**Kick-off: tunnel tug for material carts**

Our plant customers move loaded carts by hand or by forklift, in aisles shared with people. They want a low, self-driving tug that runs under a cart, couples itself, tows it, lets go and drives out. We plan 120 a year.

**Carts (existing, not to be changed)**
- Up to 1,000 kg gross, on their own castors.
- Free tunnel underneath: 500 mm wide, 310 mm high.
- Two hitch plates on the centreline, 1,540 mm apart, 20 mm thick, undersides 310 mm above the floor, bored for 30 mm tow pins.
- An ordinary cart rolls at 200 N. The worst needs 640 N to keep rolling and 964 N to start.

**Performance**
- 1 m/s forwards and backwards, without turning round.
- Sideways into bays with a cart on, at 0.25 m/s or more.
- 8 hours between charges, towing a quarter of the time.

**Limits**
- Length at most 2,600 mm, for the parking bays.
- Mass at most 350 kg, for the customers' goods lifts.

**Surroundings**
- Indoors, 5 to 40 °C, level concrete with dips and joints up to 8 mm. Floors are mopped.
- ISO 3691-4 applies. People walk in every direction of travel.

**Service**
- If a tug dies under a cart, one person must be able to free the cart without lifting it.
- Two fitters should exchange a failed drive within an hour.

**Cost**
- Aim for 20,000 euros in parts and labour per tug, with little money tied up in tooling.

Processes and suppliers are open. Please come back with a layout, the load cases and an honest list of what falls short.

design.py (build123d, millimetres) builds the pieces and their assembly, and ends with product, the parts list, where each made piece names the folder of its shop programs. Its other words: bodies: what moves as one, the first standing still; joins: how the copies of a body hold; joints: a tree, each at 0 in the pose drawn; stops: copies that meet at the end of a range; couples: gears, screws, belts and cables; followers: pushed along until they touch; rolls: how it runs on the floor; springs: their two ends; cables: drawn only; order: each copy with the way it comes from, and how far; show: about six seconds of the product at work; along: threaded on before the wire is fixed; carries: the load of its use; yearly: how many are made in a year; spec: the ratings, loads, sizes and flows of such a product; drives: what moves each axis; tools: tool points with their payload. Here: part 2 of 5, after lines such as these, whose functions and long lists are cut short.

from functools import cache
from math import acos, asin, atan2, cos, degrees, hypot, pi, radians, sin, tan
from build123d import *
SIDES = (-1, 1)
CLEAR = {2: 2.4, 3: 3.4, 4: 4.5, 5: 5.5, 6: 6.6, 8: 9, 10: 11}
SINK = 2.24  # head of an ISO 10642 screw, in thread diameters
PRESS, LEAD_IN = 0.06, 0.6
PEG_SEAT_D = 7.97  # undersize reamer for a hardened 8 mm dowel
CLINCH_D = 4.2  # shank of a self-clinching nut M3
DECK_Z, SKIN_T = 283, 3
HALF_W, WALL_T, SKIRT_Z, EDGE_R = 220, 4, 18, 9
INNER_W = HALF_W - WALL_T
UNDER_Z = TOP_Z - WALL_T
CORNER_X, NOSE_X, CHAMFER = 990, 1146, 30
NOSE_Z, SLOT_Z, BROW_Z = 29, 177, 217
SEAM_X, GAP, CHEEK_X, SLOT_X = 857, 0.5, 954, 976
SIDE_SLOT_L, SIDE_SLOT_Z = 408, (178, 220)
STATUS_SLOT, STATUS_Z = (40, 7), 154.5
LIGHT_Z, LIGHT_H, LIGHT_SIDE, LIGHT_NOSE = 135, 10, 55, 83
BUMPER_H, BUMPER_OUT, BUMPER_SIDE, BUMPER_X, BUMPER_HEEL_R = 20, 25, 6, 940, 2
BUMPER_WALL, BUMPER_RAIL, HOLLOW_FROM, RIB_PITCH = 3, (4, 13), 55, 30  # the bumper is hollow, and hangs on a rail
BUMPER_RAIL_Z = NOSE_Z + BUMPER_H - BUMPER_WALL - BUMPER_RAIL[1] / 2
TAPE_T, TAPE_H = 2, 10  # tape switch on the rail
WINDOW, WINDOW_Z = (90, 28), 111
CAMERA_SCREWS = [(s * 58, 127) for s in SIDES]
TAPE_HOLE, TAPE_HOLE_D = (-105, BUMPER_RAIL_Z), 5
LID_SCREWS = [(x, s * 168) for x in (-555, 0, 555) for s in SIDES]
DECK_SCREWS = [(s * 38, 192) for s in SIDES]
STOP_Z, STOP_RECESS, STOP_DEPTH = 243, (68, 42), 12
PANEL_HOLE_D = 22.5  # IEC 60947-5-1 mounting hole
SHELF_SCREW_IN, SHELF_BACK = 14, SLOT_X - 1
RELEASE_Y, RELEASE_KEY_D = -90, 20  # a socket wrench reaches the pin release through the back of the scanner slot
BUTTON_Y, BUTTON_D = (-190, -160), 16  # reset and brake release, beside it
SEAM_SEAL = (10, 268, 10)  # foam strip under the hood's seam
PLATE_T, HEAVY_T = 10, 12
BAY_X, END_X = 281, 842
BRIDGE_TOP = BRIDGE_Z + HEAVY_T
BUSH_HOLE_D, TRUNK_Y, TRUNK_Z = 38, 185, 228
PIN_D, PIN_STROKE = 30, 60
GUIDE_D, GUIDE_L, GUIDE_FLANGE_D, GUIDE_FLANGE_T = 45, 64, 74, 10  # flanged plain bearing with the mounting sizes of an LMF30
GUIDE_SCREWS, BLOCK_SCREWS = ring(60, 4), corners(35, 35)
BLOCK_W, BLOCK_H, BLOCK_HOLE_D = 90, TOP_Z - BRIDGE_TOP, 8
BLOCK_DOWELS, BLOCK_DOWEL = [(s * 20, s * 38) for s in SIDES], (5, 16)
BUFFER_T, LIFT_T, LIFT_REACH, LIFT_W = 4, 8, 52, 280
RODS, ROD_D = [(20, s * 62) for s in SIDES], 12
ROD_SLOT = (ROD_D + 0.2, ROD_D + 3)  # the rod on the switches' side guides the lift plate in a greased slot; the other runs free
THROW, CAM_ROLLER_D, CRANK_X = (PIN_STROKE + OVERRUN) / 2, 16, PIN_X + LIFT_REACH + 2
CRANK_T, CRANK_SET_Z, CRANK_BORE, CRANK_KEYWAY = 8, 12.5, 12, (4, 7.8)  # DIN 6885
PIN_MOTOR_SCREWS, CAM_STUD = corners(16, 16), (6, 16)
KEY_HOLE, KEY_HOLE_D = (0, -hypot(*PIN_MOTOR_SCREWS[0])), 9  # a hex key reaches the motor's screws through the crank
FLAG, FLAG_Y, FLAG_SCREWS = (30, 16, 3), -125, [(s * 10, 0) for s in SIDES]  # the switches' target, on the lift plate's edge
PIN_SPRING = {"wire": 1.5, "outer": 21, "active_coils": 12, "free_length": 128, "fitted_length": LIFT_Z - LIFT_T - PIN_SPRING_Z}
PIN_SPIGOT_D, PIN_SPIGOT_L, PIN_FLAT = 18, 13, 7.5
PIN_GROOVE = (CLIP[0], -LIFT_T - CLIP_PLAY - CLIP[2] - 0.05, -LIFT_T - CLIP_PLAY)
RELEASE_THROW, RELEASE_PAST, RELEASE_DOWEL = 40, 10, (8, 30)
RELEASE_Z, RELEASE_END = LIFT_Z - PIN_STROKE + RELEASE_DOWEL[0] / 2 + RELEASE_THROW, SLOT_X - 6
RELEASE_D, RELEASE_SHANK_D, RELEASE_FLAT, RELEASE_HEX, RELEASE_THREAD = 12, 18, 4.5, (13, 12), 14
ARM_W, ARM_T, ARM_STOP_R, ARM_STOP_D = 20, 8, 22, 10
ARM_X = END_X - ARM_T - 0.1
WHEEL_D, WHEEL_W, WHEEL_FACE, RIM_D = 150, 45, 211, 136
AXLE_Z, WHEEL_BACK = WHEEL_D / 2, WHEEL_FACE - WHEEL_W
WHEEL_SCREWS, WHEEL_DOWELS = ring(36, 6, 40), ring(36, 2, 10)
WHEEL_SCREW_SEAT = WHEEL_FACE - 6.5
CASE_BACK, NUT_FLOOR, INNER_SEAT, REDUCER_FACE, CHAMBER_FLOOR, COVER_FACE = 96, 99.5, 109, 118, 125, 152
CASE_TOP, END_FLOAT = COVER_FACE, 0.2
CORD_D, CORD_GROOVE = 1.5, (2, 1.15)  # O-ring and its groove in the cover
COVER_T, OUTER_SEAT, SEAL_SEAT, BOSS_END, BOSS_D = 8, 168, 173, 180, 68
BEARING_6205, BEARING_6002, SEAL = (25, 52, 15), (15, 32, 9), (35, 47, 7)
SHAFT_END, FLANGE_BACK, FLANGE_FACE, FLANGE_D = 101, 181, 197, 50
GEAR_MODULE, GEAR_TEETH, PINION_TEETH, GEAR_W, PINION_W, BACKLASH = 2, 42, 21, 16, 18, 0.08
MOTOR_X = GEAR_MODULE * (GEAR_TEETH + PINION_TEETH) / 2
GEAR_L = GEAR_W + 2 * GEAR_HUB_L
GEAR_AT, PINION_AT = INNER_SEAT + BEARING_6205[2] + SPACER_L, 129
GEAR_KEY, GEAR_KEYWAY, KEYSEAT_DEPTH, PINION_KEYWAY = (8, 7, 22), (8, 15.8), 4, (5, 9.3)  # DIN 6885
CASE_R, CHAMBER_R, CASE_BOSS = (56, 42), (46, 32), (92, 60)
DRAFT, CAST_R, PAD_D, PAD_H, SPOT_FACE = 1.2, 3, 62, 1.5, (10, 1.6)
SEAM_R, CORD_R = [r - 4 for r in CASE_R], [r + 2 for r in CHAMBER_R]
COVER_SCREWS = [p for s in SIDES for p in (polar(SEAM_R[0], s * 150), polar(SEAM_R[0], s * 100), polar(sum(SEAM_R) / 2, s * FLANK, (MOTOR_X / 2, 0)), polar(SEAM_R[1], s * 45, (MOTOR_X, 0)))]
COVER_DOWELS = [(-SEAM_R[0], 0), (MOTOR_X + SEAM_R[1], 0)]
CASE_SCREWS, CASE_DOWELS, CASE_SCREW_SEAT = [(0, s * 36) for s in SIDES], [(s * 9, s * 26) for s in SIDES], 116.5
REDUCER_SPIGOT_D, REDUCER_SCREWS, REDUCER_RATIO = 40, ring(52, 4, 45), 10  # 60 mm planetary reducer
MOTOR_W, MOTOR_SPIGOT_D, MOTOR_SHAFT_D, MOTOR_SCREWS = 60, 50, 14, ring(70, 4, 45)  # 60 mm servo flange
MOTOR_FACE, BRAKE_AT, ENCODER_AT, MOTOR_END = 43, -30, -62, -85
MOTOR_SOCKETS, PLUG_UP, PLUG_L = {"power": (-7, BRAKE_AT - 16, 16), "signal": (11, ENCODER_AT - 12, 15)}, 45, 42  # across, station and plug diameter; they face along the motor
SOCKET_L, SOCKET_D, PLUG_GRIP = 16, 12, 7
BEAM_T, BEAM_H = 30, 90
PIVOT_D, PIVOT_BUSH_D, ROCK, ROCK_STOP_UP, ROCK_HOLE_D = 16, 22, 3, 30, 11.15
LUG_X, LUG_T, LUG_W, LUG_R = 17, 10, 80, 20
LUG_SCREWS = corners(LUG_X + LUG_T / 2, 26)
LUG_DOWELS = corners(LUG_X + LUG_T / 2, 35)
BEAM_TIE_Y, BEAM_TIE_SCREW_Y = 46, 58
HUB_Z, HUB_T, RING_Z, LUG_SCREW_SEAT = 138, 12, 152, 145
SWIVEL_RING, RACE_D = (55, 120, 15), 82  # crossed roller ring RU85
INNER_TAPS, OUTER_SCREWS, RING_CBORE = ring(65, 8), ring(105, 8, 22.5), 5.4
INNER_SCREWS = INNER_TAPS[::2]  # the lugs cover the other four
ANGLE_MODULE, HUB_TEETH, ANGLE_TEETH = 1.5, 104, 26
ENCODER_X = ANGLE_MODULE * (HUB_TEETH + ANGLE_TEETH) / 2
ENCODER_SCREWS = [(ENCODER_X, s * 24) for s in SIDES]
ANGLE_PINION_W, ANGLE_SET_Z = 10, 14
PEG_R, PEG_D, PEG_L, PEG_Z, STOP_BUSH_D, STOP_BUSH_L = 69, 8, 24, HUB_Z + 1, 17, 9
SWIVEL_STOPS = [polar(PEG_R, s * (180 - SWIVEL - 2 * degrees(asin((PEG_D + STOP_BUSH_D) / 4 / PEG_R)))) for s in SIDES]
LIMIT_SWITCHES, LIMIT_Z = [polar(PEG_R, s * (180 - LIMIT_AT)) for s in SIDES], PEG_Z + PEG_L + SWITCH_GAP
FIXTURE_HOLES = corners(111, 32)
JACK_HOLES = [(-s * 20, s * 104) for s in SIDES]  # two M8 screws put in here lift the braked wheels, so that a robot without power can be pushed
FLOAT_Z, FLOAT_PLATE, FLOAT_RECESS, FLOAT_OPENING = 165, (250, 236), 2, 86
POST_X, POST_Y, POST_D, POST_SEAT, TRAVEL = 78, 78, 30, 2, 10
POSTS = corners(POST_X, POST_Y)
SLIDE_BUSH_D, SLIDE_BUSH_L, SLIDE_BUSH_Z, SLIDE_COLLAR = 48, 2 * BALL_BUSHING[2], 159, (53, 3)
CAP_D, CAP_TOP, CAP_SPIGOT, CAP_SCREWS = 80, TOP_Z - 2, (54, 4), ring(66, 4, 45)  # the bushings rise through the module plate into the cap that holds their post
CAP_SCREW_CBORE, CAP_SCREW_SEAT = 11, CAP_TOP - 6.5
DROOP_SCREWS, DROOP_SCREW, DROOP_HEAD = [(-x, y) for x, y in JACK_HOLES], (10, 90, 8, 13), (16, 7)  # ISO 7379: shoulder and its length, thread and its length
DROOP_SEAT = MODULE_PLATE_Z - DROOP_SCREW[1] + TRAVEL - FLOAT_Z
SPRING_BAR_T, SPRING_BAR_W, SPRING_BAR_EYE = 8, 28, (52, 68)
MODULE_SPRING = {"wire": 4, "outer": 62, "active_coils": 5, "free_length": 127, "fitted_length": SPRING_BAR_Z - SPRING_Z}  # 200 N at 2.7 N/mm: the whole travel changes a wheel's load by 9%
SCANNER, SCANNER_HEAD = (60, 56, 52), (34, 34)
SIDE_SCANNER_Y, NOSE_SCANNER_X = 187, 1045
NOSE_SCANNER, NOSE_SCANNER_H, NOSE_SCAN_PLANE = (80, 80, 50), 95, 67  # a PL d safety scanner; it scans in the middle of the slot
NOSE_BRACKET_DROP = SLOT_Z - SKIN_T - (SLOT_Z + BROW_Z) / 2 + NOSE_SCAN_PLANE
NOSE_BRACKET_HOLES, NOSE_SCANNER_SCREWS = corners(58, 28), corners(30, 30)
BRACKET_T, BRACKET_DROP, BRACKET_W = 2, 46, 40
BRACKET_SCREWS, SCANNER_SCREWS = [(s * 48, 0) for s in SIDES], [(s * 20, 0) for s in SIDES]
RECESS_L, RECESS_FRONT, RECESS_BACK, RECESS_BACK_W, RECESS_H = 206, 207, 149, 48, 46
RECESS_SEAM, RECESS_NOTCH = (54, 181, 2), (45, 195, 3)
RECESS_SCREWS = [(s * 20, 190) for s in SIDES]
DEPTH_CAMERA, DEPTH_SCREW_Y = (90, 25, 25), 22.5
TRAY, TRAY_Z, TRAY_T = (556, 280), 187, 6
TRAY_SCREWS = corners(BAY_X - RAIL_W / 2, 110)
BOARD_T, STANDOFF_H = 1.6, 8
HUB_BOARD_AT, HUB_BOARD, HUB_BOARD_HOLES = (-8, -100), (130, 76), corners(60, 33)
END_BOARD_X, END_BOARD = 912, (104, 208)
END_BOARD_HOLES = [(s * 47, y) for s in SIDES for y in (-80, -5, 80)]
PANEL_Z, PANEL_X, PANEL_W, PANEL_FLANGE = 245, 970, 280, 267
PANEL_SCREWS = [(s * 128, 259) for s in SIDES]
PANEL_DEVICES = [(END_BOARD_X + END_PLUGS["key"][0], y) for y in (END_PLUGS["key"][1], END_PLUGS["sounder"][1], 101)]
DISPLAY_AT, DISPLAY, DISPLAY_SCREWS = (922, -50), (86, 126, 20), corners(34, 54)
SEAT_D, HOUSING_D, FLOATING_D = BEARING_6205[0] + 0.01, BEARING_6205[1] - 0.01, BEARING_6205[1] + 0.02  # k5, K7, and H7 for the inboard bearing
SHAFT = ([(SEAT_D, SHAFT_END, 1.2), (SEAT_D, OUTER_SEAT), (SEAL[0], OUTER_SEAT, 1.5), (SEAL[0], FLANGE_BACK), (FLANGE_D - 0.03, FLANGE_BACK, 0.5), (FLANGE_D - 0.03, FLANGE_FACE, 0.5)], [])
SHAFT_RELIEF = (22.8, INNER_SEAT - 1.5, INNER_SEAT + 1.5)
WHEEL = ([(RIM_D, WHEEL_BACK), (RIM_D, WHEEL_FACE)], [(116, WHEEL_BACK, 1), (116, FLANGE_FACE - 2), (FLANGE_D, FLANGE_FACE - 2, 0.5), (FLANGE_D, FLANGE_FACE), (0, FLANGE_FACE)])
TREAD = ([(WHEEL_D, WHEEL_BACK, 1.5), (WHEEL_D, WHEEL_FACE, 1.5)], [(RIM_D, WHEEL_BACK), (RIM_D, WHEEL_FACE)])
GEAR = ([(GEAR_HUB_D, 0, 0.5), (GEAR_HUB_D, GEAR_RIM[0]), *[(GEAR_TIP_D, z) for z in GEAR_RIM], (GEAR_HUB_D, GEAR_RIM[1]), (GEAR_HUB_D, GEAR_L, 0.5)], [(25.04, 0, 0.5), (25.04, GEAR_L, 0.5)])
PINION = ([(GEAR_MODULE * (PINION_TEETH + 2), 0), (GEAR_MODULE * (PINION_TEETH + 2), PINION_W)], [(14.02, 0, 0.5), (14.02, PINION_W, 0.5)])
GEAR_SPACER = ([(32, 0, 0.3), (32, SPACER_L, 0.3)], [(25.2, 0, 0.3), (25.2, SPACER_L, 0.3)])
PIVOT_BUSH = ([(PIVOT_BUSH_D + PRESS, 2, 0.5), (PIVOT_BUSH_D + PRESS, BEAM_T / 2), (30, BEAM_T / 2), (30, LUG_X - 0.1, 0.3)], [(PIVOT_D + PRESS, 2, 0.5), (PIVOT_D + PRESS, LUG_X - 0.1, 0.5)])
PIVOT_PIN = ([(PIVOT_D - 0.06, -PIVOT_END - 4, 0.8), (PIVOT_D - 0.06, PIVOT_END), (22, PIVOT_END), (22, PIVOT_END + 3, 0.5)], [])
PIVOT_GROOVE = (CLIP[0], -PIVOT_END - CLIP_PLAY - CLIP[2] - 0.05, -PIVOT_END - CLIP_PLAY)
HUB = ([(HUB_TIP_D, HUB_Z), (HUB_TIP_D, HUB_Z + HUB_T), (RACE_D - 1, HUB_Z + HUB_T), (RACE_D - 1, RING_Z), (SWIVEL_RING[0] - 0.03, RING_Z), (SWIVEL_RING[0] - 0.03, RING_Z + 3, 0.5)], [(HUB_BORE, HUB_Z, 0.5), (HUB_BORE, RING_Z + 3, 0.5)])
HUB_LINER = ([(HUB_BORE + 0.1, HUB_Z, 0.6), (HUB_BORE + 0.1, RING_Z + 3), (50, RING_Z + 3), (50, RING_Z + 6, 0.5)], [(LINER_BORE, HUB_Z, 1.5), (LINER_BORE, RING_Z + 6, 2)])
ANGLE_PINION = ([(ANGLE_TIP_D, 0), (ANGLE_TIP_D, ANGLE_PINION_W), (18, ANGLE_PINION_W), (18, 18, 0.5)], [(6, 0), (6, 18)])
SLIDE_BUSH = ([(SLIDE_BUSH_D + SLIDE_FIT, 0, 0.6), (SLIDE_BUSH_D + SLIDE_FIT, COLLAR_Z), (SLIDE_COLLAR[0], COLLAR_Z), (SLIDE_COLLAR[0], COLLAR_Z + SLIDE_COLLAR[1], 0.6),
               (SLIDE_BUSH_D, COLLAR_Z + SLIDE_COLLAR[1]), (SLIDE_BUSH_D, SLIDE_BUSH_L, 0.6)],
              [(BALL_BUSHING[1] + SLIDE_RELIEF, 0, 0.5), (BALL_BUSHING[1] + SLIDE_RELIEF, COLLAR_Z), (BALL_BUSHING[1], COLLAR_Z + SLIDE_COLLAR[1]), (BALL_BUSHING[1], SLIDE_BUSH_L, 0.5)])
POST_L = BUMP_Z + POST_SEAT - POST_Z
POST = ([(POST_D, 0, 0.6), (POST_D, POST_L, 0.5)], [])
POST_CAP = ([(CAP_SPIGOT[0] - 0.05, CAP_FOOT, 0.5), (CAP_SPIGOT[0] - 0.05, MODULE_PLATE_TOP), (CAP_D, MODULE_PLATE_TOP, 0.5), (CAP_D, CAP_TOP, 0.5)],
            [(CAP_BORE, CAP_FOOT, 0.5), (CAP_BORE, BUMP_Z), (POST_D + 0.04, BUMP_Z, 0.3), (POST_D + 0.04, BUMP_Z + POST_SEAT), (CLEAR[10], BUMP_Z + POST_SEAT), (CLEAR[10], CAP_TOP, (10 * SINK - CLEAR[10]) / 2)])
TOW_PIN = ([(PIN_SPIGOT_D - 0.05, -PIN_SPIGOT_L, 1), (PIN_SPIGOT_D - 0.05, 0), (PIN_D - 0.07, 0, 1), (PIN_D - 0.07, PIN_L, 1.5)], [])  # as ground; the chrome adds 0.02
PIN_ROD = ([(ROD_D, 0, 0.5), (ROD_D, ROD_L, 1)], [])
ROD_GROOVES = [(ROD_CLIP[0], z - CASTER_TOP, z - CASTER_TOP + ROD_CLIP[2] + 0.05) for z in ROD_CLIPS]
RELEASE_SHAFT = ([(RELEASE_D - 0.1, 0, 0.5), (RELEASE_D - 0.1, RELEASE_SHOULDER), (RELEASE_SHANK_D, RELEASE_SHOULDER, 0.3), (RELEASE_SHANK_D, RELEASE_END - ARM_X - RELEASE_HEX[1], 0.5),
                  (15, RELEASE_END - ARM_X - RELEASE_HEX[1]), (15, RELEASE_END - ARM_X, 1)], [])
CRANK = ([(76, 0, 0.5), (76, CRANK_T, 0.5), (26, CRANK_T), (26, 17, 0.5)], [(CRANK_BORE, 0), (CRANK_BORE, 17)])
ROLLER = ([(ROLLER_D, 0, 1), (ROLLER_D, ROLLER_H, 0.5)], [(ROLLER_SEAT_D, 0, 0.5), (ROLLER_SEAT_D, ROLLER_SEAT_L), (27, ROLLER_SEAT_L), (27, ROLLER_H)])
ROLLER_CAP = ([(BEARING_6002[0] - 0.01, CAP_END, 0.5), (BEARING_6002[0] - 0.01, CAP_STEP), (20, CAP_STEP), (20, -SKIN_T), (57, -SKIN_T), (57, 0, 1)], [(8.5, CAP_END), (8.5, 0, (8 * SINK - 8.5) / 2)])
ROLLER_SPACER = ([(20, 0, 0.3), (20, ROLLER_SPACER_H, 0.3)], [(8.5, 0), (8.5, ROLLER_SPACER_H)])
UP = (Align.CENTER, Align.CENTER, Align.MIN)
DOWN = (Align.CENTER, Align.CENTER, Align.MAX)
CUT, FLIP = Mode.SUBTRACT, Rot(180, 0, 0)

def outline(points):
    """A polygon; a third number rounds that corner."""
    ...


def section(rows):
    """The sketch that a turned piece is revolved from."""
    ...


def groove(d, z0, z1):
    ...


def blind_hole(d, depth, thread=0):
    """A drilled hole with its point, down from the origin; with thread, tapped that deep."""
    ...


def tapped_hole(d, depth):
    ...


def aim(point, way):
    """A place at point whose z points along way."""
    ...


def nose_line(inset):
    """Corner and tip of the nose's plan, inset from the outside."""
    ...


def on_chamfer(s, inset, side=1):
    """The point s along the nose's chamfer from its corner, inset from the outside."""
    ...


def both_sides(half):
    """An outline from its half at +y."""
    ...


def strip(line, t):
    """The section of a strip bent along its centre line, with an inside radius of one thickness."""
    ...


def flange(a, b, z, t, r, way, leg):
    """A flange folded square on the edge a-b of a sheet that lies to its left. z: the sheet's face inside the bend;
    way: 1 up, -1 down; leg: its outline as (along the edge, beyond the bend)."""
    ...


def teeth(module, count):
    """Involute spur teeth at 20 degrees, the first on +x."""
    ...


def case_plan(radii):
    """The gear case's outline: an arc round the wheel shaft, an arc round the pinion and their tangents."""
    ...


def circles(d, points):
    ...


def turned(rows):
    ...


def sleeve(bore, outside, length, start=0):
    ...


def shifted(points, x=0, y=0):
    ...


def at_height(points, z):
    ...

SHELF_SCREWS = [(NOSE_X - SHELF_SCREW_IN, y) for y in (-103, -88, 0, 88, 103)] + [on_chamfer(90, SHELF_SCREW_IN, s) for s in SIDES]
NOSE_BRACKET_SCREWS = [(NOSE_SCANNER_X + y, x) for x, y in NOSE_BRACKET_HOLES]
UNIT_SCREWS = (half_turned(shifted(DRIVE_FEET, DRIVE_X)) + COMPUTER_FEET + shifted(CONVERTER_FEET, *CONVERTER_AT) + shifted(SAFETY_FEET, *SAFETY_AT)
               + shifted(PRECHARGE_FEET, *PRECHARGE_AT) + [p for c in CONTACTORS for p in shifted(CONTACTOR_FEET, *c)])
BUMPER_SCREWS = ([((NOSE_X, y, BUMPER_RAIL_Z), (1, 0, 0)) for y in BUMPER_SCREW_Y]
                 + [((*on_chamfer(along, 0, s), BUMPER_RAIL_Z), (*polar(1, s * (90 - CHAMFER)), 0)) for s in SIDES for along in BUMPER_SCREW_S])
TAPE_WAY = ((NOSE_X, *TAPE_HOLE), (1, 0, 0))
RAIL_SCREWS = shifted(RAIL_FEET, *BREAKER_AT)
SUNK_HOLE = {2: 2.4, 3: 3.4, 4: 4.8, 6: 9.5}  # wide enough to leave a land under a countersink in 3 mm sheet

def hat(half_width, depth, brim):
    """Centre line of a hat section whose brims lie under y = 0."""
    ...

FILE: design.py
@cache
def make_stop_bracket():
    with BuildPart() as bracket:
        with BuildSketch(Plane.XZ):
            add(strip(hat(41, STOP_DEPTH, 19), BRACKET_T))
        extrude(amount=STOP_RECESS[1] / 2 + 4, both=True)
        Hole(PANEL_HOLE_D / 2)
    return bracket.part


@cache
def make_scanner_bracket():
    with BuildPart() as bracket:
        with BuildSketch(Plane.XZ):
            add(strip(hat(36, BRACKET_DROP, 21), BRACKET_T))
        extrude(amount=BRACKET_W / 2, both=True)
        with Locations(*BRACKET_SCREWS, *SCANNER_SCREWS):
            Hole(CLEAR[3] / 2)
    return bracket.part


@cache
def make_nose_bracket():
    with BuildPart() as bracket:
        with BuildSketch(Plane.XZ):
            add(strip(hat(NOSE_SCANNER[0] / 2 + 6, NOSE_BRACKET_DROP, 21), BRACKET_T))
        extrude(amount=NOSE_SCANNER[1] / 2, both=True)
        with Locations(*NOSE_BRACKET_HOLES, *NOSE_SCANNER_SCREWS):
            Hole(CLEAR[4] / 2)
    return bracket.part


CAMERA_NUTS = [(y, z - WINDOW_Z) for y, z in CAMERA_SCREWS]
DEPTH_SCREWS = [(s * DEPTH_SCREW_Y, 0) for s in SIDES]


@cache
def make_camera_bracket():
    with BuildPart() as bracket:
        with BuildSketch(Plane.XZ.offset(14)):
            add(strip(hat(48, DEPTH_CAMERA[2], 20), BRACKET_T))
        extrude(amount=-37)
        with Locations(*CAMERA_NUTS):
            Hole(CLINCH_D / 2)
        with Locations(*DEPTH_SCREWS):
            Hole(CLEAR[3] / 2)
    return bracket.part


@cache
def make_shelf():
    """Floor and back of the nose's scanner slot."""
    corner, tip = nose_line(WALL_T + GAP)
    x, run = SHELF_BACK + SKIN_T, 2 * corner[1]
    rise = BROW_Z - SLOT_Z - SKIN_T
    with BuildPart() as shelf:
        with BuildSketch():
            add(outline(both_sides([(x, corner[1]), corner, (*tip, 6)])))
            with Locations((NOSE_SCANNER_X, 0)):
                RectangleRounded(NOSE_SCANNER[1] + 2, NOSE_SCANNER[0] + 2, 5, mode=CUT)
            add(circles(4, NOSE_BRACKET_SCREWS), mode=CUT)
        extrude(amount=SKIN_T)
        add(flange((x, corner[1]), (x, -corner[1]), SKIN_T, SKIN_T, SKIN_T, 1, [(0, 0), (run, 0), (run, rise), (0, rise)]))
        with BuildSketch(Plane.YZ.offset(SHELF_BACK)):
            add(circles(RELEASE_KEY_D, [(RELEASE_Y, RELEASE_Z - SLOT_Z + SKIN_T)]))
            add(circles(BUTTON_D + 0.3, [(y, RELEASE_Z - SLOT_Z + SKIN_T) for y in BUTTON_Y]))
        extrude(amount=-SKIN_T, mode=CUT)
        with Locations(*at_height(SHELF_SCREWS, SKIN_T)):
            CounterSinkHole(SUNK_HOLE[3] / 2, SINK * 3 / 2, SKIN_T, 90)
    return shelf.part


LID_SCREW_RELIEF = (0, LID_SCREWS[-1][1])
RECESS_Z = SIDE_SLOT_Z[0] - SKIN_T
RECESS_TAPS = shifted(BRACKET_SCREWS, 0, SIDE_SCANNER_Y)


@cache
def make_scanner_tray():
    """The V-shaped recess behind a side slot; it hangs from the wall's flange by its back wall."""
    t, front, top = SKIN_T, INNER_W - GAP, UNDER_Z - RECESS_Z
    w, rise = RECESS_BACK_W, RECESS_H - t
    (seam_from, seam_to, seam), (notch_x, notch_y, notch) = RECESS_SEAM, RECESS_NOTCH
    half = [(w + 3, RECESS_BACK), (RECESS_L, RECESS_FRONT), (RECESS_L, front), (seam_to, front), (seam_to, front - seam), (seam_from, front - seam), (seam_from, front)]
    run, reach = hypot(half[1][0] - half[0][0], half[1][1] - half[0][1]), 3  # the wings reach on to close the corners
    with BuildPart() as tray:
        with BuildSketch():
            add(outline(half + [(-x, y) for x, y in half[::-1]]))
            with Locations((0, SIDE_SCANNER_Y + 5)):
                RectangleRounded(SCANNER[0] + 2, SCANNER[1] + 12, 5, mode=CUT)
            with Locations((0, notch_y)):
                Rectangle(2 * notch_x, notch, mode=CUT)
            add(circles(3, RECESS_TAPS), mode=CUT)
        extrude(amount=t)
        add(flange(half[0], half[1], t, t, t, 1, [(0, 0), (run, 0), (run, rise), (-reach, rise), (-reach, 1)]))
        add(flange((-half[1][0], half[1][1]), (-half[0][0], half[0][1]), t, t, t, 1, [(0, 0), (run, 0), (run + reach, 1), (run + reach, rise), (0, rise)]))
        with BuildSketch(Plane.YZ):
            y = RECESS_BACK - 1.5 * t
            add(strip([(RECESS_BACK + 1, t / 2), (y, t / 2), (y, top - t / 2), (DECK_SCREWS[0][1] + 10, top - t / 2)], t))
        extrude(amount=w, both=True)
        with Locations(*at_height(RECESS_SCREWS, top)):
            Hole(4 / 2, t)
        with Locations((*LID_SCREW_RELIEF, top)):
            Hole(6 / 2, t)
    return tray.part


@cache
def make_recess_roof():
    """Closes the recess above, and at both ends with a short return."""
    t, front, x, drop = SKIN_T, INNER_W - GAP, RECESS_L - 1.5, RECESS_H
    back, tab = RECESS_BACK - t, 11
    half = [(RECESS_BACK_W + 2 * t, back), (x, RECESS_FRONT - 7), (x, front)]
    leg = [(0, 0), (tab, 0), (tab, drop), (0, drop)]
    with BuildPart() as roof:
        extrude(outline(half + [(-u, y) for u, y in half[::-1]]), t)
        add(flange((x, front - tab), (x, front), 0, t, t, -1, leg))
        add(flange((-x, front), (-x, front - tab), 0, t, t, -1, leg))
    return roof.part


@cache
def make_status_lens():
    with BuildPart() as lens:
        with BuildSketch():
            Rectangle(STATUS_SLOT[0] - 0.3, STATUS_SLOT[1] - 0.3)
        extrude(amount=WALL_T)
    return lens.part


def nose_band(start, inner, outer):
    """The plan of a band that follows the nose from start on one chamfer to the other, between two distances from its skin."""
    tip = lambda out: (*nose_line(-out)[1], 2 * WALL_T + out)
    return outline(both_sides([tip(inner), on_chamfer(start, -inner), on_chamfer(start, -outer), tip(outer)]))


def bumper_plan(inset=0):
    out = BUMPER_OUT - inset
    knee = on_chamfer((out * cos(radians(CHAMFER)) - BUMPER_SIDE + inset) / sin(radians(CHAMFER)), -out)
    return outline(both_sides([(BUMPER_X - 20, HALF_W + BUMPER_SIDE - inset), (*knee, 60 - inset), (*nose_line(-out)[1], 55 - inset)]))


TAPE_FACE = BUMPER_WALL + BUMPER_RAIL[0] + TAPE_T


def bumper_hollow():
    """The room in the bumper, open below, and the slots by which it drops over the screws. Its ribs press the tape switch, and then buckle."""
    ribs = [Pos(NOSE_X, k * RIB_PITCH) for k in range(-4, 5)]
    ribs += [Pos(*on_chamfer(HOLLOW_FROM + k * RIB_PITCH - 5, 0, s)) * Rot(0, 0, s * (90 - CHAMFER)) for s in SIDES for k in range(1, 5)]
    with BuildPart() as hollow:
        with BuildSketch():
            add(nose_band(HOLLOW_FROM - 2, BUMPER_WALL, BUMPER_OUT))
            add(bumper_plan(BUMPER_WALL), mode=Mode.INTERSECT)
            with Locations(*[rib * Pos(TAPE_FACE + 1, 0) for rib in ribs]):
                Rectangle(BUMPER_OUT, BUMPER_WALL, align=(Align.MIN, Align.CENTER), mode=CUT)
        extrude(amount=BUMPER_H - BUMPER_WALL)
        with Locations(*[Pos(x, y) * Rot(0, 0, degrees(atan2(way[1], way[0]))) for (x, y, _), way in BUMPER_SCREWS + [TAPE_WAY]]):
            Box(BUMPER_WALL + 1, 5, BUMPER_RAIL_Z - NOSE_Z + 2.5, align=(Align.MIN, Align.CENTER, Align.MIN))
    return hollow.part


@cache
def make_bumper():
    side = HALF_W + BUMPER_SIDE
    with BuildPart() as bumper:
        extrude(bumper_plan(), BUMPER_H)
        for level, r in ((BUMPER_H, 5), (0, BUMPER_HEEL_R)):
            fillet([e for e in bumper.edges().filter_by_position(Axis.Z, level - 0.1, level + 0.1) if e.center().X > BUMPER_X - 19], r)
        with BuildSketch():
            add(outline(both_sides([(BUMPER_X - 30, side + 5), (BUMPER_X, side + 5), (BUMPER_X, HALF_W), nose_line(0)[0], (*nose_line(0)[1], 2 * WALL_T)])))
        extrude(amount=BUMPER_H, mode=CUT)
        add(bumper_hollow(), mode=CUT)
    return bumper.part


BUMPER_RAIL_HOLES = {d: [(Vector(x, y, 0) + Vector(way) * (BUMPER_WALL + BUMPER_RAIL[0]), way) for (x, y, _), way in places] for d, places in ((4, BUMPER_SCREWS), (TAPE_HOLE_D, [TAPE_WAY]))}


@cache
def make_bumper_rail():
    t, h = BUMPER_RAIL
    with BuildPart() as rail:
        extrude(nose_band(HOLLOW_FROM, BUMPER_WALL, BUMPER_WALL + t), h / 2, both=True)
        for d, places in BUMPER_RAIL_HOLES.items():
            with Locations(*[aim(*place) for place in places]):
                Hole(d / 2, t)
    return rail.part


def light_plan(inset, past):
    """Points of the light strip's plan at one inset: its end on the side, the corner, its end on the chamfer."""
    return [(CORNER_X - LIGHT_SIDE - past, HALF_W - inset), nose_line(inset)[0], on_chamfer(LIGHT_NOSE + past, inset)]


@cache
def make_diffuser():
    face, neck, ear, back = light_plan(0, -1.3), light_plan(WALL_T, -1.3), light_plan(WALL_T, 10), light_plan(2 * WALL_T, 10)
    with BuildPart() as diffuser:
        extrude(outline(face + [neck[2], ear[2]] + back[::-1] + [ear[0], neck[0]]), LIGHT_H / 2, both=True)
    return diffuser.part


@cache
def make_window():
    with BuildPart() as window:
        with BuildSketch():
            SlotOverall(WINDOW[0] - 0.3, WINDOW[1] - 0.3)
        extrude(amount=WALL_T)
    return window.part


@cache
def make_roller():
    return turned(ROLLER)


@cache
def make_roller_cap():
    return turned(ROLLER_CAP)


@cache
def make_roller_spacer():
    return turned(ROLLER_SPACER)


@cache
def make_control_panel():
    x = END_X + PLATE_T + BRACKET_T / 2
    with BuildPart() as panel:
        with BuildSketch(Plane.XZ):
            add(strip([(x, PANEL_FLANGE), (x, PANEL_Z + BRACKET_T / 2), (PANEL_X, PANEL_Z + BRACKET_T / 2)], BRACKET_T))
        extrude(amount=PANEL_W / 2, both=True)
        with BuildSketch(Plane.XY.offset(PANEL_Z)):
            add(circles(PANEL_HOLE_D, PANEL_DEVICES))
            add(circles(CLEAR[3], shifted(DISPLAY_SCREWS, *DISPLAY_AT)))
        extrude(amount=BRACKET_T, mode=CUT)
        with Locations(*[aim((x, y, z), (1, 0, 0)) for y, z in PANEL_SCREWS]):
            Hole(CLEAR[5] / 2, BRACKET_T)
    return panel.part


@cache
def make_electronics_tray():
    with BuildPart() as tray:
        with BuildSketch():
            RectangleRounded(*TRAY, 5)
            add(circles(CLEAR[5], TRAY_SCREWS), mode=CUT)
            add(circles(4, UNIT_SCREWS + RAIL_SCREWS), mode=CUT)
            add(circles(3, shifted(HUB_BOARD_HOLES, *HUB_BOARD_AT)), mode=CUT)
        extrude(amount=TRAY_T)
    return tray.part


def bare_board(size, holes):
    with BuildPart() as board:
        with BuildSketch():
            Rectangle(*size)
            add(circles(3.2, holes), mode=CUT)
        extrude(amount=BOARD_T)
    return board.part


@cache
def make_end_board():
    return bare_board(END_BOARD, END_BOARD_HOLES)


@cache
def make_hub_board():
    return bare_board(HUB_BOARD, HUB_BOARD_HOLES)

# ---------------------------------------------------------------- tow pin unit

@cache
def make_tow_pin():
    with BuildPart() as pin:
        revolve(section(TOW_PIN), Axis.Z)
        revolve(groove(*PIN_GROOVE), Axis.Z, mode=CUT)
        with Locations((PIN_FLAT, 0, 0)):
            Box(PIN_D, PIN_D, PIN_SPIGOT_L, align=(Align.MIN, Align.CENTER, Align.MAX), mode=CUT)
    return pin.part


GUIDE_SEAT = DECK_Z - GUIDE_FLANGE_T - BRIDGE_TOP


@cache
def make_pin_block():
    with BuildPart() as block:
        with BuildSketch():
            RectangleRounded(BLOCK_W, BLOCK_W, 6)
            add(circles(6, GUIDE_SCREWS), mode=CUT)
            add(circles(BLOCK_HOLE_D, BLOCK_SCREWS), mode=CUT)
            add(circles(BLOCK_DOWEL[0] + 0.02, BLOCK_DOWELS), mode=CUT)
        extrude(amount=BLOCK_H)
        with Locations((0, 0, GUIDE_SEAT)):
            Cylinder(GUIDE_FLANGE_D / 2 + GAP, BLOCK_H, align=UP, mode=CUT)
            CounterSinkHole(GUIDE_D / 2 + 0.02, GUIDE_D / 2 + LEAD_IN, GUIDE_SEAT, 90)
    return block.part


FLAG_TAPS, FLAG_THREAD = [(LIFT_REACH, FLAG_Y + y, LIFT_T / 2) for y, _ in FLAG_SCREWS], 8


def lift_blank():
    with BuildPart() as plate:
        with BuildSketch():
            add(outline(both_sides([(LIFT_REACH, LIFT_W / 2, 2), (LIFT_REACH - 14, LIFT_W / 2, 3), (4, 76, 20), (-20, 20, 6)])))
            Circle(PIN_SPIGOT_D / 2 + 0.1, mode=CUT)
            with Locations((PIN_FLAT + 0.1, 0)):
                Rectangle(4, PIN_SPIGOT_D, align=(Align.MIN, Align.CENTER))
            add(circles(ROD_D + 1.5, RODS[1:]), mode=CUT)
        extrude(amount=LIFT_T)
    return plate.part


def rod_slot():
    with BuildSketch() as sketch:
        with Locations(RODS[0]):
            SlotOverall(*ROD_SLOT[::-1], rotation=90)
    return sketch.sketch


@cache
def make_lift_plate():
    with BuildPart() as plate:
        add(lift_blank())
        extrude(rod_slot(), LIFT_T, mode=CUT)
        with Locations(*[aim(p, (1, 0, 0)) for p in FLAG_TAPS]):
            add(tapped_hole(3, FLAG_THREAD), mode=CUT)
    return plate.part


@cache
def make_switch_flag():
    with BuildPart() as flag:
        with BuildSketch():
            RectangleRounded(*FLAG[:2], 2)
        extrude(amount=FLAG[2])
        with Locations(*at_height(FLAG_SCREWS, FLAG[2])):
            CounterSinkHole(SUNK_HOLE[3] / 2, SINK * 3 / 2, FLAG[2], 90)
    return flag.part


@cache
def make_pin_buffer():
    with BuildPart() as buffer:
        with BuildSketch():
            Circle(20)
            Circle(PIN_D / 2 + GAP, mode=CUT)
        extrude(amount=BUFFER_T)
    return buffer.part


ROD_THREAD = 15


@cache
def make_pin_rod():
    with BuildPart() as rod:
        revolve(section(PIN_ROD), Axis.Z)
        for seat in ROD_GROOVES:
            revolve(groove(*seat), Axis.Z, mode=CUT)
        with Locations(FLIP):
            add(tapped_hole(6, ROD_THREAD), mode=CUT)
    return rod.part


def coil(spring):
    return sleeve(spring["outer"] - 2 * spring["wire"], spring["outer"], spring["fitted_length"])


@cache
def make_pin_spring():
    return coil(PIN_SPRING)


@cache
def make_crank():
    with BuildPart() as crank:
        revolve(section(CRANK), Axis.Z)
        with Locations((0, THROW, CRANK_T)):
            Hole(CAM_STUD[0] / 2, CRANK_T)
        with Locations((*KEY_HOLE, CRANK_T)):
            Hole(KEY_HOLE_D / 2, CRANK_T)
        Box(*CRANK_KEYWAY[::-1], CRANK[0][-1][1], align=(Align.MIN, Align.CENTER, Align.MIN), mode=CUT)
        with Locations(aim((0, 0, CRANK_SET_Z), (0, -1, 0))):
            Cylinder(5 / 2, 15, align=UP, mode=CUT)
    return crank.part


ARM_TIP = (RELEASE_THROW, 0)


@cache
def make_release_arm():
    with BuildPart() as arm:
        with BuildSketch():
            SlotCenterPoint((RELEASE_THROW / 2, 0), ARM_TIP, ARM_W)
            Circle(RELEASE_D / 2 + 0.05, mode=CUT)
            with Locations((RELEASE_FLAT + 0.1, 0)):
                Rectangle(4, RELEASE_D, align=(Align.MIN, Align.CENTER))
            add(circles(PEG_SEAT_D, [ARM_TIP]), mode=CUT)
        extrude(amount=ARM_T)
    return arm.part


@cache
def make_release_shaft():
    flats, length = RELEASE_HEX
    with BuildPart() as shaft:
        revolve(section(RELEASE_SHAFT), Axis.Z)
        with Locations((RELEASE_FLAT, 0, 0)):
            Box(RELEASE_D, RELEASE_D, ARM_T, align=(Align.MIN, Align.CENTER, Align.MIN), mode=CUT)
        with BuildSketch(Plane.XY.offset(RELEASE_END - ARM_X)):
            Circle(flats)
            RegularPolygon(flats / 2, 6, major_radius=False, mode=CUT)
        extrude(amount=-length, mode=CUT)
        with Locations(FLIP):
            add(tapped_hole(6, RELEASE_THREAD), mode=CUT)
    return shaft.part


# ---------------------------------------------------------------- drive module

@cache
def make_wheel():
    with BuildPart() as wheel:
        revolve(section(WHEEL), Axis.Z)
        with Locations(*at_height(WHEEL_SCREWS, WHEEL_FACE)):
            CounterBoreHole(CLEAR[6] / 2, 11 / 2, WHEEL_FACE - WHEEL_SCREW_SEAT)
        with Locations(*at_height(WHEEL_DOWELS, WHEEL_FACE)):
            Hole(4.1 / 2)
    return wheel.part


@cache
def make_tread():
    return turned(TREAD)


WHEEL_THREAD, WHEEL_DOWEL_DEPTH = 10.5, 8


@cache
def make_wheel_shaft():
    with BuildPart() as shaft:
        revolve(section(SHAFT), Axis.Z)
        revolve(groove(*SHAFT_RELIEF), Axis.Z, mode=CUT)
        with BuildSketch(Plane.YZ.offset(BEARING_6205[0] / 2 - KEYSEAT_DEPTH)):
            with Locations((0, GEAR_AT + GEAR_L / 2)):
                SlotOverall(GEAR_KEY[2], GEAR_KEY[0], rotation=90)
        extrude(amount=2 * KEYSEAT_DEPTH, mode=CUT)
        with Locations(*at_height(WHEEL_SCREWS, FLANGE_FACE)):
            add(tapped_hole(6, WHEEL_THREAD), mode=CUT)
        with Locations(*at_height(WHEEL_DOWELS, FLANGE_FACE)):
            add(blind_hole(4, WHEEL_DOWEL_DEPTH + 1), mode=CUT)
    return shaft.part


def keyed_gear(rows, count, keyway):
    with BuildPart() as gear:
        revolve(section(rows), Axis.Z)
        extrude(teeth(GEAR_MODULE, count), rows[0][-1][1], mode=Mode.INTERSECT)
        Box(keyway[1], keyway[0], rows[0][-1][1], align=(Align.MIN, Align.CENTER, Align.MIN), mode=CUT)
    return gear.part


@cache
def make_wheel_gear():
    return keyed_gear(GEAR, GEAR_TEETH, GEAR_KEYWAY)


@cache
def make_pinion():
    return keyed_gear(PINION, PINION_TEETH, PINION_KEYWAY)


@cache
def make_gear_spacer():
    return turned(GEAR_SPACER)


COVER_THREAD, DOWEL_DEPTH, NUT_ROOM_D = 10, 8, 44


def root_edges(part, z):
    """Where a boss rises from the flat face at z."""
    return max(part.faces().filter_by(Plane.XY).filter_by_position(Axis.Z, z - 0.1, z + 0.1), key=lambda face: face.area).inner_wires()[0].edges()


def joint_plan(stock):
    """The outline at the parting, which the draft narrows to CASE_R at the finished joint face."""
    return case_plan([r + stock * tan(radians(DRAFT)) for r in CASE_R])


def case_casting(stock=0):
    """The gear case's outside, with stock on the faces that are machined."""
    back = REDUCER_FACE + PAD_H
    with BuildPart() as casting:
        extrude(Plane.XY.offset(CASE_TOP + stock) * joint_plan(stock), back - CASE_TOP - stock, taper=DRAFT)
        with BuildSketch(Plane.XY.offset(back)):
            SlotOverall(*CASE_BOSS, rotation=90)
        extrude(amount=CASE_BACK - stock - back, taper=DRAFT)
        fillet(root_edges(casting.part, back), CAST_R)
        extrude(Plane.XY.offset(back) * circles(PAD_D - 1, [(MOTOR_X, 0)]), -PAD_H - stock, taper=DRAFT)
    return casting.part


def cover_casting(stock=0):
    face = COVER_FACE + COVER_T + SPOT_FACE[1]
    with BuildPart() as casting:
        extrude(Plane.XY.offset(COVER_FACE - stock) * joint_plan(stock), face - COVER_FACE + stock, taper=DRAFT)
        extrude(Plane.XY.offset(face) * circles(BOSS_D, [(0, 0)]), BOSS_END + stock - face, taper=DRAFT)
        fillet(root_edges(casting.part, face), CAST_R)
    return casting.part


@cache
def make_gear_case():
    with BuildPart() as case:
        add(case_casting())
        extrude(Plane.XY.offset(CASE_BACK) * circles(PAD_D, [(MOTOR_X, 0)]), REDUCER_FACE - CASE_BACK, mode=CUT)
        extrude(Plane.XY.offset(CHAMBER_FLOOR) * case_plan(CHAMBER_R), CASE_TOP - CHAMBER_FLOOR, mode=CUT)
        with Locations((0, 0, CHAMBER_FLOOR)):
            Hole(FLOATING_D / 2, CHAMBER_FLOOR - INNER_SEAT + END_FLOAT)
            Cone(FLOATING_D / 2, FLOATING_D / 2 + LEAD_IN, LEAD_IN, align=DOWN, mode=CUT)
            Hole(NUT_ROOM_D / 2, CHAMBER_FLOOR - NUT_FLOOR)
        with Locations((MOTOR_X, 0)):
            Hole(REDUCER_SPIGOT_D / 2 + 0.02)
        with Locations(*shifted(REDUCER_SCREWS, MOTOR_X)):
            Hole(CLEAR[5] / 2)
        with Locations(*at_height(CASE_SCREWS, CHAMBER_FLOOR)):
            CounterBoreHole(CLEAR[8] / 2, 14 / 2, CHAMBER_FLOOR - CASE_SCREW_SEAT)
        with Locations(*at_height(COVER_SCREWS, CASE_TOP)):
            add(tapped_hole(4, COVER_THREAD), mode=CUT)
        with Locations(*at_height(COVER_DOWELS, CASE_TOP)):
            add(blind_hole(4, DOWEL_DEPTH + 1), mode=CUT)
        with Locations(*[aim((x, y, CASE_BACK), (0, 0, -1)) for x, y in CASE_DOWELS]):
            add(blind_hole(6.05, DOWEL_DEPTH + 1), mode=CUT)
    return case.part


@cache
def make_case_cover():
    with BuildPart() as cover:
        add(cover_casting())
        with Locations(*at_height(COVER_SCREWS, COVER_FACE + COVER_T + SPOT_FACE[1])):
            CounterBoreHole(CLEAR[4] / 2, SPOT_FACE[0] / 2, SPOT_FACE[1])
        with Locations(*COVER_DOWELS):
            Hole(4.05 / 2)
        with BuildSketch(Plane.XY.offset(COVER_FACE)):
            add(case_plan([r + CORD_GROOVE[0] / 2 for r in CORD_R]))
            add(case_plan([r - CORD_GROOVE[0] / 2 for r in CORD_R]), mode=CUT)
        extrude(amount=CORD_GROOVE[1], mode=CUT)
        with Locations(Pos(0, 0, COVER_FACE) * FLIP):
            CounterSinkHole(HOUSING_D / 2, HOUSING_D / 2 + LEAD_IN, OUTER_SEAT - COVER_FACE, 90)
            Hole(NUT_ROOM_D / 2)
        with Locations((0, 0, BOSS_END)):
            CounterSinkHole(SEAL[1] / 2, SEAL[1] / 2 + LEAD_IN, BOSS_END - SEAL_SEAT, 90)
    return cover.part


BEAM_THREAD = 18
BEAM_TAPS = [(x, s * CASE_BACK, z) for s in SIDES for x, z in CASE_SCREWS]
BEAM_DOWELS = [(s * x, s * CASE_BACK, -y) for s in SIDES for x, y in CASE_DOWELS]
BEAM_TIE_TAPS, TIE_THREAD = [(0, s * BEAM_TIE_SCREW_Y, BEAM_H / 2) for s in SIDES], 9


@cache
def make_beam():
    with BuildPart() as beam:
        with BuildSketch(Plane.YZ):
            Rectangle(2 * CASE_BACK, BEAM_H)
            Circle(PIVOT_BUSH_D / 2, mode=CUT)
            add(circles(ROCK_HOLE_D, [(0, ROCK_STOP_UP)]), mode=CUT)
        extrude(amount=BEAM_T / 2, both=True)
        with Locations(*[aim(p, (0, p[1], 0)) for p in BEAM_TAPS]):
            add(tapped_hole(8, BEAM_THREAD), mode=CUT)
        with Locations(*[aim(p, (0, p[1], 0)) for p in BEAM_DOWELS]):
            add(blind_hole(6, DOWEL_DEPTH + 1), mode=CUT)
        with Locations(*BEAM_TIE_TAPS):
            add(tapped_hole(4, TIE_THREAD), mode=CUT)
    return beam.part


LUG_H, LUG_THREAD = HUB_Z - AXLE_Z, 15
LUG_TAPS, LUG_SEATS = ([(y, LUG_H, LUG_T / 2) for x, y in points if x > 0] for points in (LUG_SCREWS, LUG_DOWELS))


def lug_plan():
    with BuildSketch() as sketch:
        add(outline([(-LUG_W / 2, LUG_H), (-LUG_W / 2, LUG_H - 24, 10), (-LUG_R + 3, -LUG_R, 14), (LUG_R - 3, -LUG_R, 14), (LUG_W / 2, LUG_H - 24, 10), (LUG_W / 2, LUG_H)]))
    return sketch.sketch


@cache
def make_lug():
    with BuildPart() as lug:
        with BuildSketch():
            add(lug_plan())
            Circle(PIVOT_D / 2, mode=CUT)
            add(circles(PEG_SEAT_D, [(0, ROCK_STOP_UP)]), mode=CUT)
        extrude(amount=LUG_T)
        with Locations(*[aim(p, (0, 1, 0)) for p in LUG_TAPS]):
            add(tapped_hole(6, LUG_THREAD), mode=CUT)
        with Locations(*[aim(p, (0, 1, 0)) for p in LUG_SEATS]):
            add(blind_hole(4, DOWEL_DEPTH + 1), mode=CUT)
    return lug.part


@cache
def make_pivot_bush():
    return turned(PIVOT_BUSH)


@cache
def make_pivot_pin():
    with BuildPart() as pin:
        revolve(section(PIVOT_PIN), Axis.Z)
        revolve(groove(*PIVOT_GROOVE), Axis.Z, mode=CUT)
    return pin.part


@cache
def make_swivel_hub():
    with BuildPart() as hub:
        revolve(section(([(RACE_D - 1, HUB_Z)] + HUB[0][3:], HUB[1])), Axis.Z)
        extrude(Plane.XY.offset(HUB_Z) * teeth(ANGLE_MODULE, HUB_TEETH).cut(circles(RACE_D - 1, [(0, 0)])), HUB_T)
        with Locations(*INNER_SCREWS):
            Hole(CLEAR[5] / 2)
        with Locations(*at_height(LUG_SCREWS, RING_Z)):
            CounterBoreHole(CLEAR[6] / 2, 10.5 / 2, RING_Z - LUG_SCREW_SEAT)
        with Locations(*[Pos(x, y, HUB_Z) * FLIP for x, y in LUG_DOWELS]):
            add(blind_hole(4.02, DOWEL_DEPTH + 1), mode=CUT)
        with Locations((-PEG_R, 0)):
            Hole(PEG_SEAT_D / 2)
    return hub.part


@cache
def make_hub_liner():
    return turned(HUB_LINER)


@cache
def make_angle_pinion():
    with BuildPart() as pinion:
        revolve(section(ANGLE_PINION), Axis.Z)
        extrude(teeth(ANGLE_MODULE, ANGLE_TEETH), ANGLE_PINION[0][-1][1], mode=Mode.INTERSECT)
        with Locations(aim((0, 0, ANGLE_SET_Z), (1, 0, 0)), aim((0, 0, ANGLE_SET_Z), (0, 1, 0))):
            Cylinder(4 / 2, 10, align=UP, mode=CUT)
    return pinion.part


@cache
def make_float_plate():
    with BuildPart() as plate:
        with BuildSketch():
            RectangleRounded(*FLOAT_PLATE, 25)
            Circle(FLOAT_OPENING / 2, mode=CUT)
            add(circles(SLIDE_BUSH_D, POSTS), mode=CUT)
            add(circles(37, [(ENCODER_X, 0)]), mode=CUT)
            for d, points in ((5, OUTER_SCREWS), (8, SWIVEL_STOPS + JACK_HOLES), (12, LIMIT_SWITCHES), (3, ENCODER_SCREWS), (CLEAR[6], FIXTURE_HOLES), (CLEAR[10], DROOP_SCREWS)):
                add(circles(d, points), mode=CUT)
        extrude(amount=HEAVY_T)
        Cylinder(SWIVEL_RING[1] / 2 + 0.02, FLOAT_RECESS, align=UP, mode=CUT)
        extrude(circles(DROOP_HEAD[0] + 2, DROOP_SCREWS), DROOP_SEAT, mode=CUT)
    return plate.part


@cache
def make_slide_bush():
    return turned(SLIDE_BUSH)


POST_THREAD = 22


@cache
def make_post():
    with BuildPart() as post:
        revolve(section(POST), Axis.Z)
        with Locations((0, 0, POST_L)):
            add(tapped_hole(10, POST_THREAD), mode=CUT)
    return post.part


@cache
def make_post_cap():
    with BuildPart() as cap:
        revolve(section(POST_CAP), Axis.Z)
        with Locations(*at_height(CAP_SCREWS, CAP_TOP)):
            CounterBoreHole(CLEAR[6] / 2, CAP_SCREW_CBORE / 2, CAP_TOP - CAP_SCREW_SEAT)
    return cap.part


@cache
def make_spring_bar():
    eyes = [(s * POST_X, 0) for s in SIDES]
    with BuildPart() as bar:
        with BuildSketch() as plan:
            Rectangle(2 * POST_X, SPRING_BAR_W)
            add(circles(SPRING_BAR_EYE[1], eyes))
            fillet([v for v in plan.vertices() if abs(abs(v.Y) - SPRING_BAR_W / 2) < 0.01], 10)
            add(circles(SPRING_BAR_EYE[0], eyes), mode=CUT)
        extrude(amount=SPRING_BAR_T)
    return bar.part


@cache
def make_module_spring():
    return coil(MODULE_SPRING)


# ---------------------------------------------------------------- standard parts

def screw(d, length, head, sunk=0):
    """head: its rows as (diameter, z) from the shank outward."""
    top, key = head[-1][1], d * (0.8 if head[-1][0] > 1.2 * d and not sunk else 0.62)
    with BuildPart() as part:
        revolve(section(([(d, -length, d / 10), (d, -sunk)] + head, [])), Axis.Z)
        with BuildSketch(Plane.XY.offset(top)):
            RegularPolygon(key / 2, 6, major_radius=False)
        extrude(amount=-d * 0.4, mode=CUT)
    return part.part


@cache
def make_cap_screw(d, length):
    head = {3: 5.5, 4: 7, 5: 8.5, 6: 10, 8: 13, 10: 16}[d]
    return screw(d, length, [(head, 0), (head, d, d / 10)])


@cache
def make_button_screw(d, length):
    head = {3: 5.7, 4: 7.6, 5: 9.5, 6: 10.5, 8: 14}[d]
    return screw(d, length, [(head, 0), (head, 0.1 * d), (0.8 * head, 0.35 * d), (d, 0.55 * d)])


@cache
def make_sunk_screw(d, length):
    return screw(d, length, [(SINK * d, 0)], (SINK - 1) * d / 2)


@cache
def make_hex_screw(d, length):
    flats, head = {8: (13, 5.3)}[d]
    with BuildPart() as part:
        revolve(section(([(d, -length, d / 10), (d, 0)], [])), Axis.Z)
        with BuildSketch():
            RegularPolygon(flats / 2, 6, major_radius=False)
        extrude(amount=head)
    return part.part


@cache
def make_droop_screw():
    d, length, thread_d, thread_l = DROOP_SCREW
    rows = [(thread_d, -length - thread_l, 0.8), (thread_d, -length), (d, -length), (d, 0), (DROOP_HEAD[0], 0), (*DROOP_HEAD, 0.8)]
    with BuildPart() as part:
        revolve(section((rows, [])), Axis.Z)
        with BuildSketch(Plane.XY.offset(DROOP_HEAD[1])):
            RegularPolygon(d / 4, 6, major_radius=False)
        extrude(amount=-d * 0.4, mode=CUT)
    return part.part


@cache
def make_set_screw(d, length):
    with BuildPart() as part:
        revolve(section(([(d, -length, d / 8), (d, 0)], [])), Axis.Z)
        with BuildSketch():
            RegularPolygon(d / 4, 6, major_radius=False)
        extrude(amount=-0.6 * d, mode=CUT)
    return part.part


@cache
def make_dowel(d, length):
    return turned(([(d, 0, d / 10), (d, length, d / 10)], []))


@cache
def make_ring(bore, outside, length):
    """A washer, seal, buffer or bearing ring."""
    return sleeve(bore, outside, length)


@cache
def make_case_seal():
    """An O-ring as it lies in the cover's groove."""
    path = case_plan(CORD_R).wire()
    with BuildPart() as seal:
        with BuildSketch(Plane(path @ 0, z_dir=path % 0)):
            Circle(CORD_D / 2)
        sweep(path=path)
    return seal.part


@cache
def make_clinch_nut():
    return turned(([(CLINCH_D, -0.9), (CLINCH_D, 0), (6.3, 0), (6.3, 1.5)], [(3, -0.9), (3, 1.5)]))


TIE_FOOT = 2.5


@cache
def make_cable_tie(reach, wide, high, screw_x=0):
    """A mount with its tie, round cables that run along x, reach above the foot. It is stuck on, or has a screw at screw_x."""
    strap, r = 1.2, min(wide, high) / 2 - 0.2
    with BuildPart() as tie:
        with Locations((screw_x / 2, 0)):
            Box(19 + screw_x / 2, 19, TIE_FOOT, align=UP)
        Box(8, 5, reach - high / 2 - strap / 2, align=UP)
        with BuildSketch(Plane.YZ):
            with Locations((0, reach)):
                RectangleRounded(wide + 2 * strap, high + 2 * strap, r + strap)
                RectangleRounded(wide, high, r, mode=CUT)
        extrude(amount=2.4, both=True)
        if screw_x:
            with Locations((screw_x, 0, TIE_FOOT)):
                CounterSinkHole(CLEAR[4] / 2, SINK * 4 / 2, TIE_FOOT, 90)
    return tie.part


@cache
def make_circlip(groove_d, outside, t):
    with BuildPart() as clip:
        with BuildSketch():
            Circle(outside / 2)
            Circle(groove_d / 2, mode=CUT)
            Rectangle(outside, 0.84 * groove_d, align=(Align.MIN, Align.CENTER), mode=CUT)
        extrude(amount=t)
    return clip.part


@cache
def make_nut(d, flats, t):
    with BuildPart() as nut:
        with BuildSketch():
            RegularPolygon(flats / 2, 6, major_radius=False)
            Circle(d / 2, mode=CUT)
        extrude(amount=t)
    return nut.part


@cache
def make_lock_nut():
    with BuildPart() as nut:
        revolve(section(([(38, 0, 0.5), (38, 4), (32, 7)], [(25, 0), (25, 7)])), Axis.Z)
        with PolarLocations(19, 4):
            Box(4, 5, 14, mode=CUT)
    return nut.part


@cache
def make_key():
    with BuildPart() as key:
        with BuildSketch(Plane.YZ):
            SlotOverall(GEAR_KEY[2], GEAR_KEY[0], rotation=90)
        extrude(amount=GEAR_KEY[1])
    return key.part


@cache
def make_standoff():
    with BuildPart() as standoff:
        with BuildSketch():
            RegularPolygon(2.75, 6, major_radius=False)
        extrude(amount=STANDOFF_H)
        Cylinder(1.5, 6, align=DOWN)
        with Locations((0, 0, STANDOFF_H)):
            Hole(1.5, 6)
    return standoff.part


@cache
def make_cable_bush():
    d, bore, barb, tip = BUSH_HOLE_D - 0.3, BUSH_HOLE_D - 3.5, -PLATE_T - 0.3, -PLATE_T - 2.5
    with BuildPart() as bush:
        revolve(section(([(d - 1, tip), (BUSH_HOLE_D + 1, barb), (d, barb), (d, 0), (BUSH_HOLE_D + 5, 0), (BUSH_HOLE_D + 5, 2.5, 1)], [(bore, tip, 0.5), (bore, 2.5, 1)])), Axis.Z)
        with PolarLocations(d / 2, 6):
            Box(8, 1.5, -tip, align=DOWN, mode=CUT)
    return bush.part


@cache
def make_lead_grommet():
    d, tip = TAPE_HOLE_D + 0.2, WALL_T + BUMPER_WALL + BUMPER_RAIL[0] - 0.5
    return turned(([(9, -1.5, 0.5), (9, 0), (d, 0), (d, tip, 0.5)], [(3.1, -1.5), (3.1, tip)]))


@cache
def make_seam_seal():
    with BuildPart() as seal:
        Box(*SEAM_SEAL, align=UP)
    return seal.part


# ---------------------------------------------------------------- bought units

def motor_section(start, end, bore):
    with BuildPart() as part:
        with BuildSketch(Plane.XY.offset(start)):
            RegularPolygon(MOTOR_W / 2, 8, major_radius=False, rotation=22.5)
            if bore:
                Circle(bore / 2, mode=CUT)
        extrude(amount=end - start)
    return part.part

def motor_socket(kind):
    x, at, _ = MOTOR_SOCKETS[kind]
    with BuildPart() as socket:
        with Locations((x, -MOTOR_W / 2 + 4, at)):
            Box(16, PLUG_UP + 12 - MOTOR_W / 2, 16, align=(Align.CENTER, Align.MAX, Align.CENTER))
        with Locations((x, -PLUG_UP, at)):
            Cylinder(SOCKET_D / 2, SOCKET_L, align=UP)
    return socket.part


@cache
def make_motor_plug(kind):
    d = MOTOR_SOCKETS[kind][2]
    return turned(([(d, 0, 0.5), (d, PLUG_L - 10), (d - 4, PLUG_L)], [(SOCKET_D, 0), (SOCKET_D, PLUG_GRIP), (0, PLUG_GRIP)]))


@cache
def make_motor_stator():
    with BuildPart() as stator:
        add(motor_section(BRAKE_AT, MOTOR_FACE - 8, 31))
        with BuildSketch(Plane.XY.offset(MOTOR_FACE)):
            RectangleRounded(MOTOR_W, MOTOR_W, 5)
            add(circles(CLEAR[4], MOTOR_SCREWS), mode=CUT)
        extrude(amount=-8)
        with Locations((0, 0, MOTOR_FACE)):
            Cylinder(MOTOR_SPIGOT_D / 2, 3, align=UP)
        Hole(MOTOR_SHAFT_D / 2 + 0.03)
    return stator.part


@cache
def make_motor_rotor():
    d = MOTOR_SHAFT_D
    rows = [(8, MOTOR_END + 8), (8, ENCODER_AT), (d, ENCODER_AT), (d, BRAKE_AT + 0.1), (30, BRAKE_AT + 0.1), (30, MOTOR_FACE - 8.1), (d, MOTOR_FACE - 8.1), (d, MOTOR_FACE + 30, 0.5)]
    with BuildPart() as rotor:
        revolve(section((rows, [])), Axis.Z)
        with BuildSketch(Plane.YZ.offset(4)):
            with Locations((0, MOTOR_FACE + 18)):
                SlotOverall(20, PINION_KEYWAY[0], rotation=90)
        extrude(amount=5)
    return rotor.part


@cache
def make_motor_brake():
    with BuildPart() as brake:
        add(motor_section(ENCODER_AT, BRAKE_AT, MOTOR_SHAFT_D + 0.06))
        add(motor_socket("power"))
    return brake.part


@cache
def make_motor_encoder():
    with BuildPart() as encoder:
        add(motor_section(MOTOR_END, ENCODER_AT, 0))
        add(motor_socket("signal"))
        with Locations((0, 0, MOTOR_END + 7)):
            Cylinder(7.2, ENCODER_AT - MOTOR_END - 7, align=UP, mode=CUT)
    return encoder.part


SUN_END = MOTOR_FACE + 42


@cache
def make_reducer_case():
    with BuildPart() as case:
        with BuildSketch(Plane.XY.offset(MOTOR_FACE)):
            RectangleRounded(MOTOR_W, MOTOR_W, 5)
        extrude(amount=19)
        revolve(section(([(MOTOR_W, MOTOR_FACE + 19), (MOTOR_W, REDUCER_FACE), (REDUCER_SPIGOT_D, REDUCER_FACE), (REDUCER_SPIGOT_D, REDUCER_FACE + 3, 0.5)], [])), Axis.Z)
        bore = [(MOTOR_SPIGOT_D + 0.04, MOTOR_FACE), (MOTOR_SPIGOT_D + 0.04, MOTOR_FACE + 4), (24.1, MOTOR_FACE + 4), (24.1, MOTOR_FACE + 34), (40.1, MOTOR_FACE + 34),
                (40.1, REDUCER_FACE - 12), (20.06, REDUCER_FACE - 12), (20.06, REDUCER_FACE + 3)]
        revolve(section((bore, [])), Axis.Z, mode=CUT)
        with Locations(*at_height(MOTOR_SCREWS, MOTOR_FACE)):
            Hole(4 / 2, 11)
        with Locations(*at_height(REDUCER_SCREWS, REDUCER_FACE)):
            Hole(5 / 2, 11)
    return case.part


@cache
def make_reducer_input():
    outside = [(24, MOTOR_FACE + 6), (24, MOTOR_FACE + 34.1), (32, MOTOR_FACE + 34.1), (32, SUN_END)]
    with BuildPart() as sun:
        revolve(section((outside, [(MOTOR_SHAFT_D, MOTOR_FACE + 6, 0.5), (MOTOR_SHAFT_D, MOTOR_FACE + 31), (0, MOTOR_FACE + 31)])), Axis.Z)
        with Locations((0, 0, MOTOR_FACE)):
            Box(*PINION_KEYWAY[::-1], 31, align=(Align.MIN, Align.CENTER, Align.MIN), mode=CUT)
    return sun.part


OUTPUT_END = PINION_AT + PINION_W - 0.5


@cache
def make_reducer_output():
    with BuildPart() as output:
        revolve(section(([(40, SUN_END + 0.1), (40, REDUCER_FACE - 12.1), (20, REDUCER_FACE - 12.1), (20, PINION_AT), (14, PINION_AT), (14, OUTPUT_END, 0.5)], [])), Axis.Z)
        with BuildSketch(Plane.YZ.offset(4)):
            with Locations((0, PINION_AT + PINION_W / 2)):
                SlotOverall(14, PINION_KEYWAY[0], rotation=90)
        extrude(amount=5)
        with Locations((0, 0, OUTPUT_END)):
            Hole(5 / 2, 13)
    return output.part
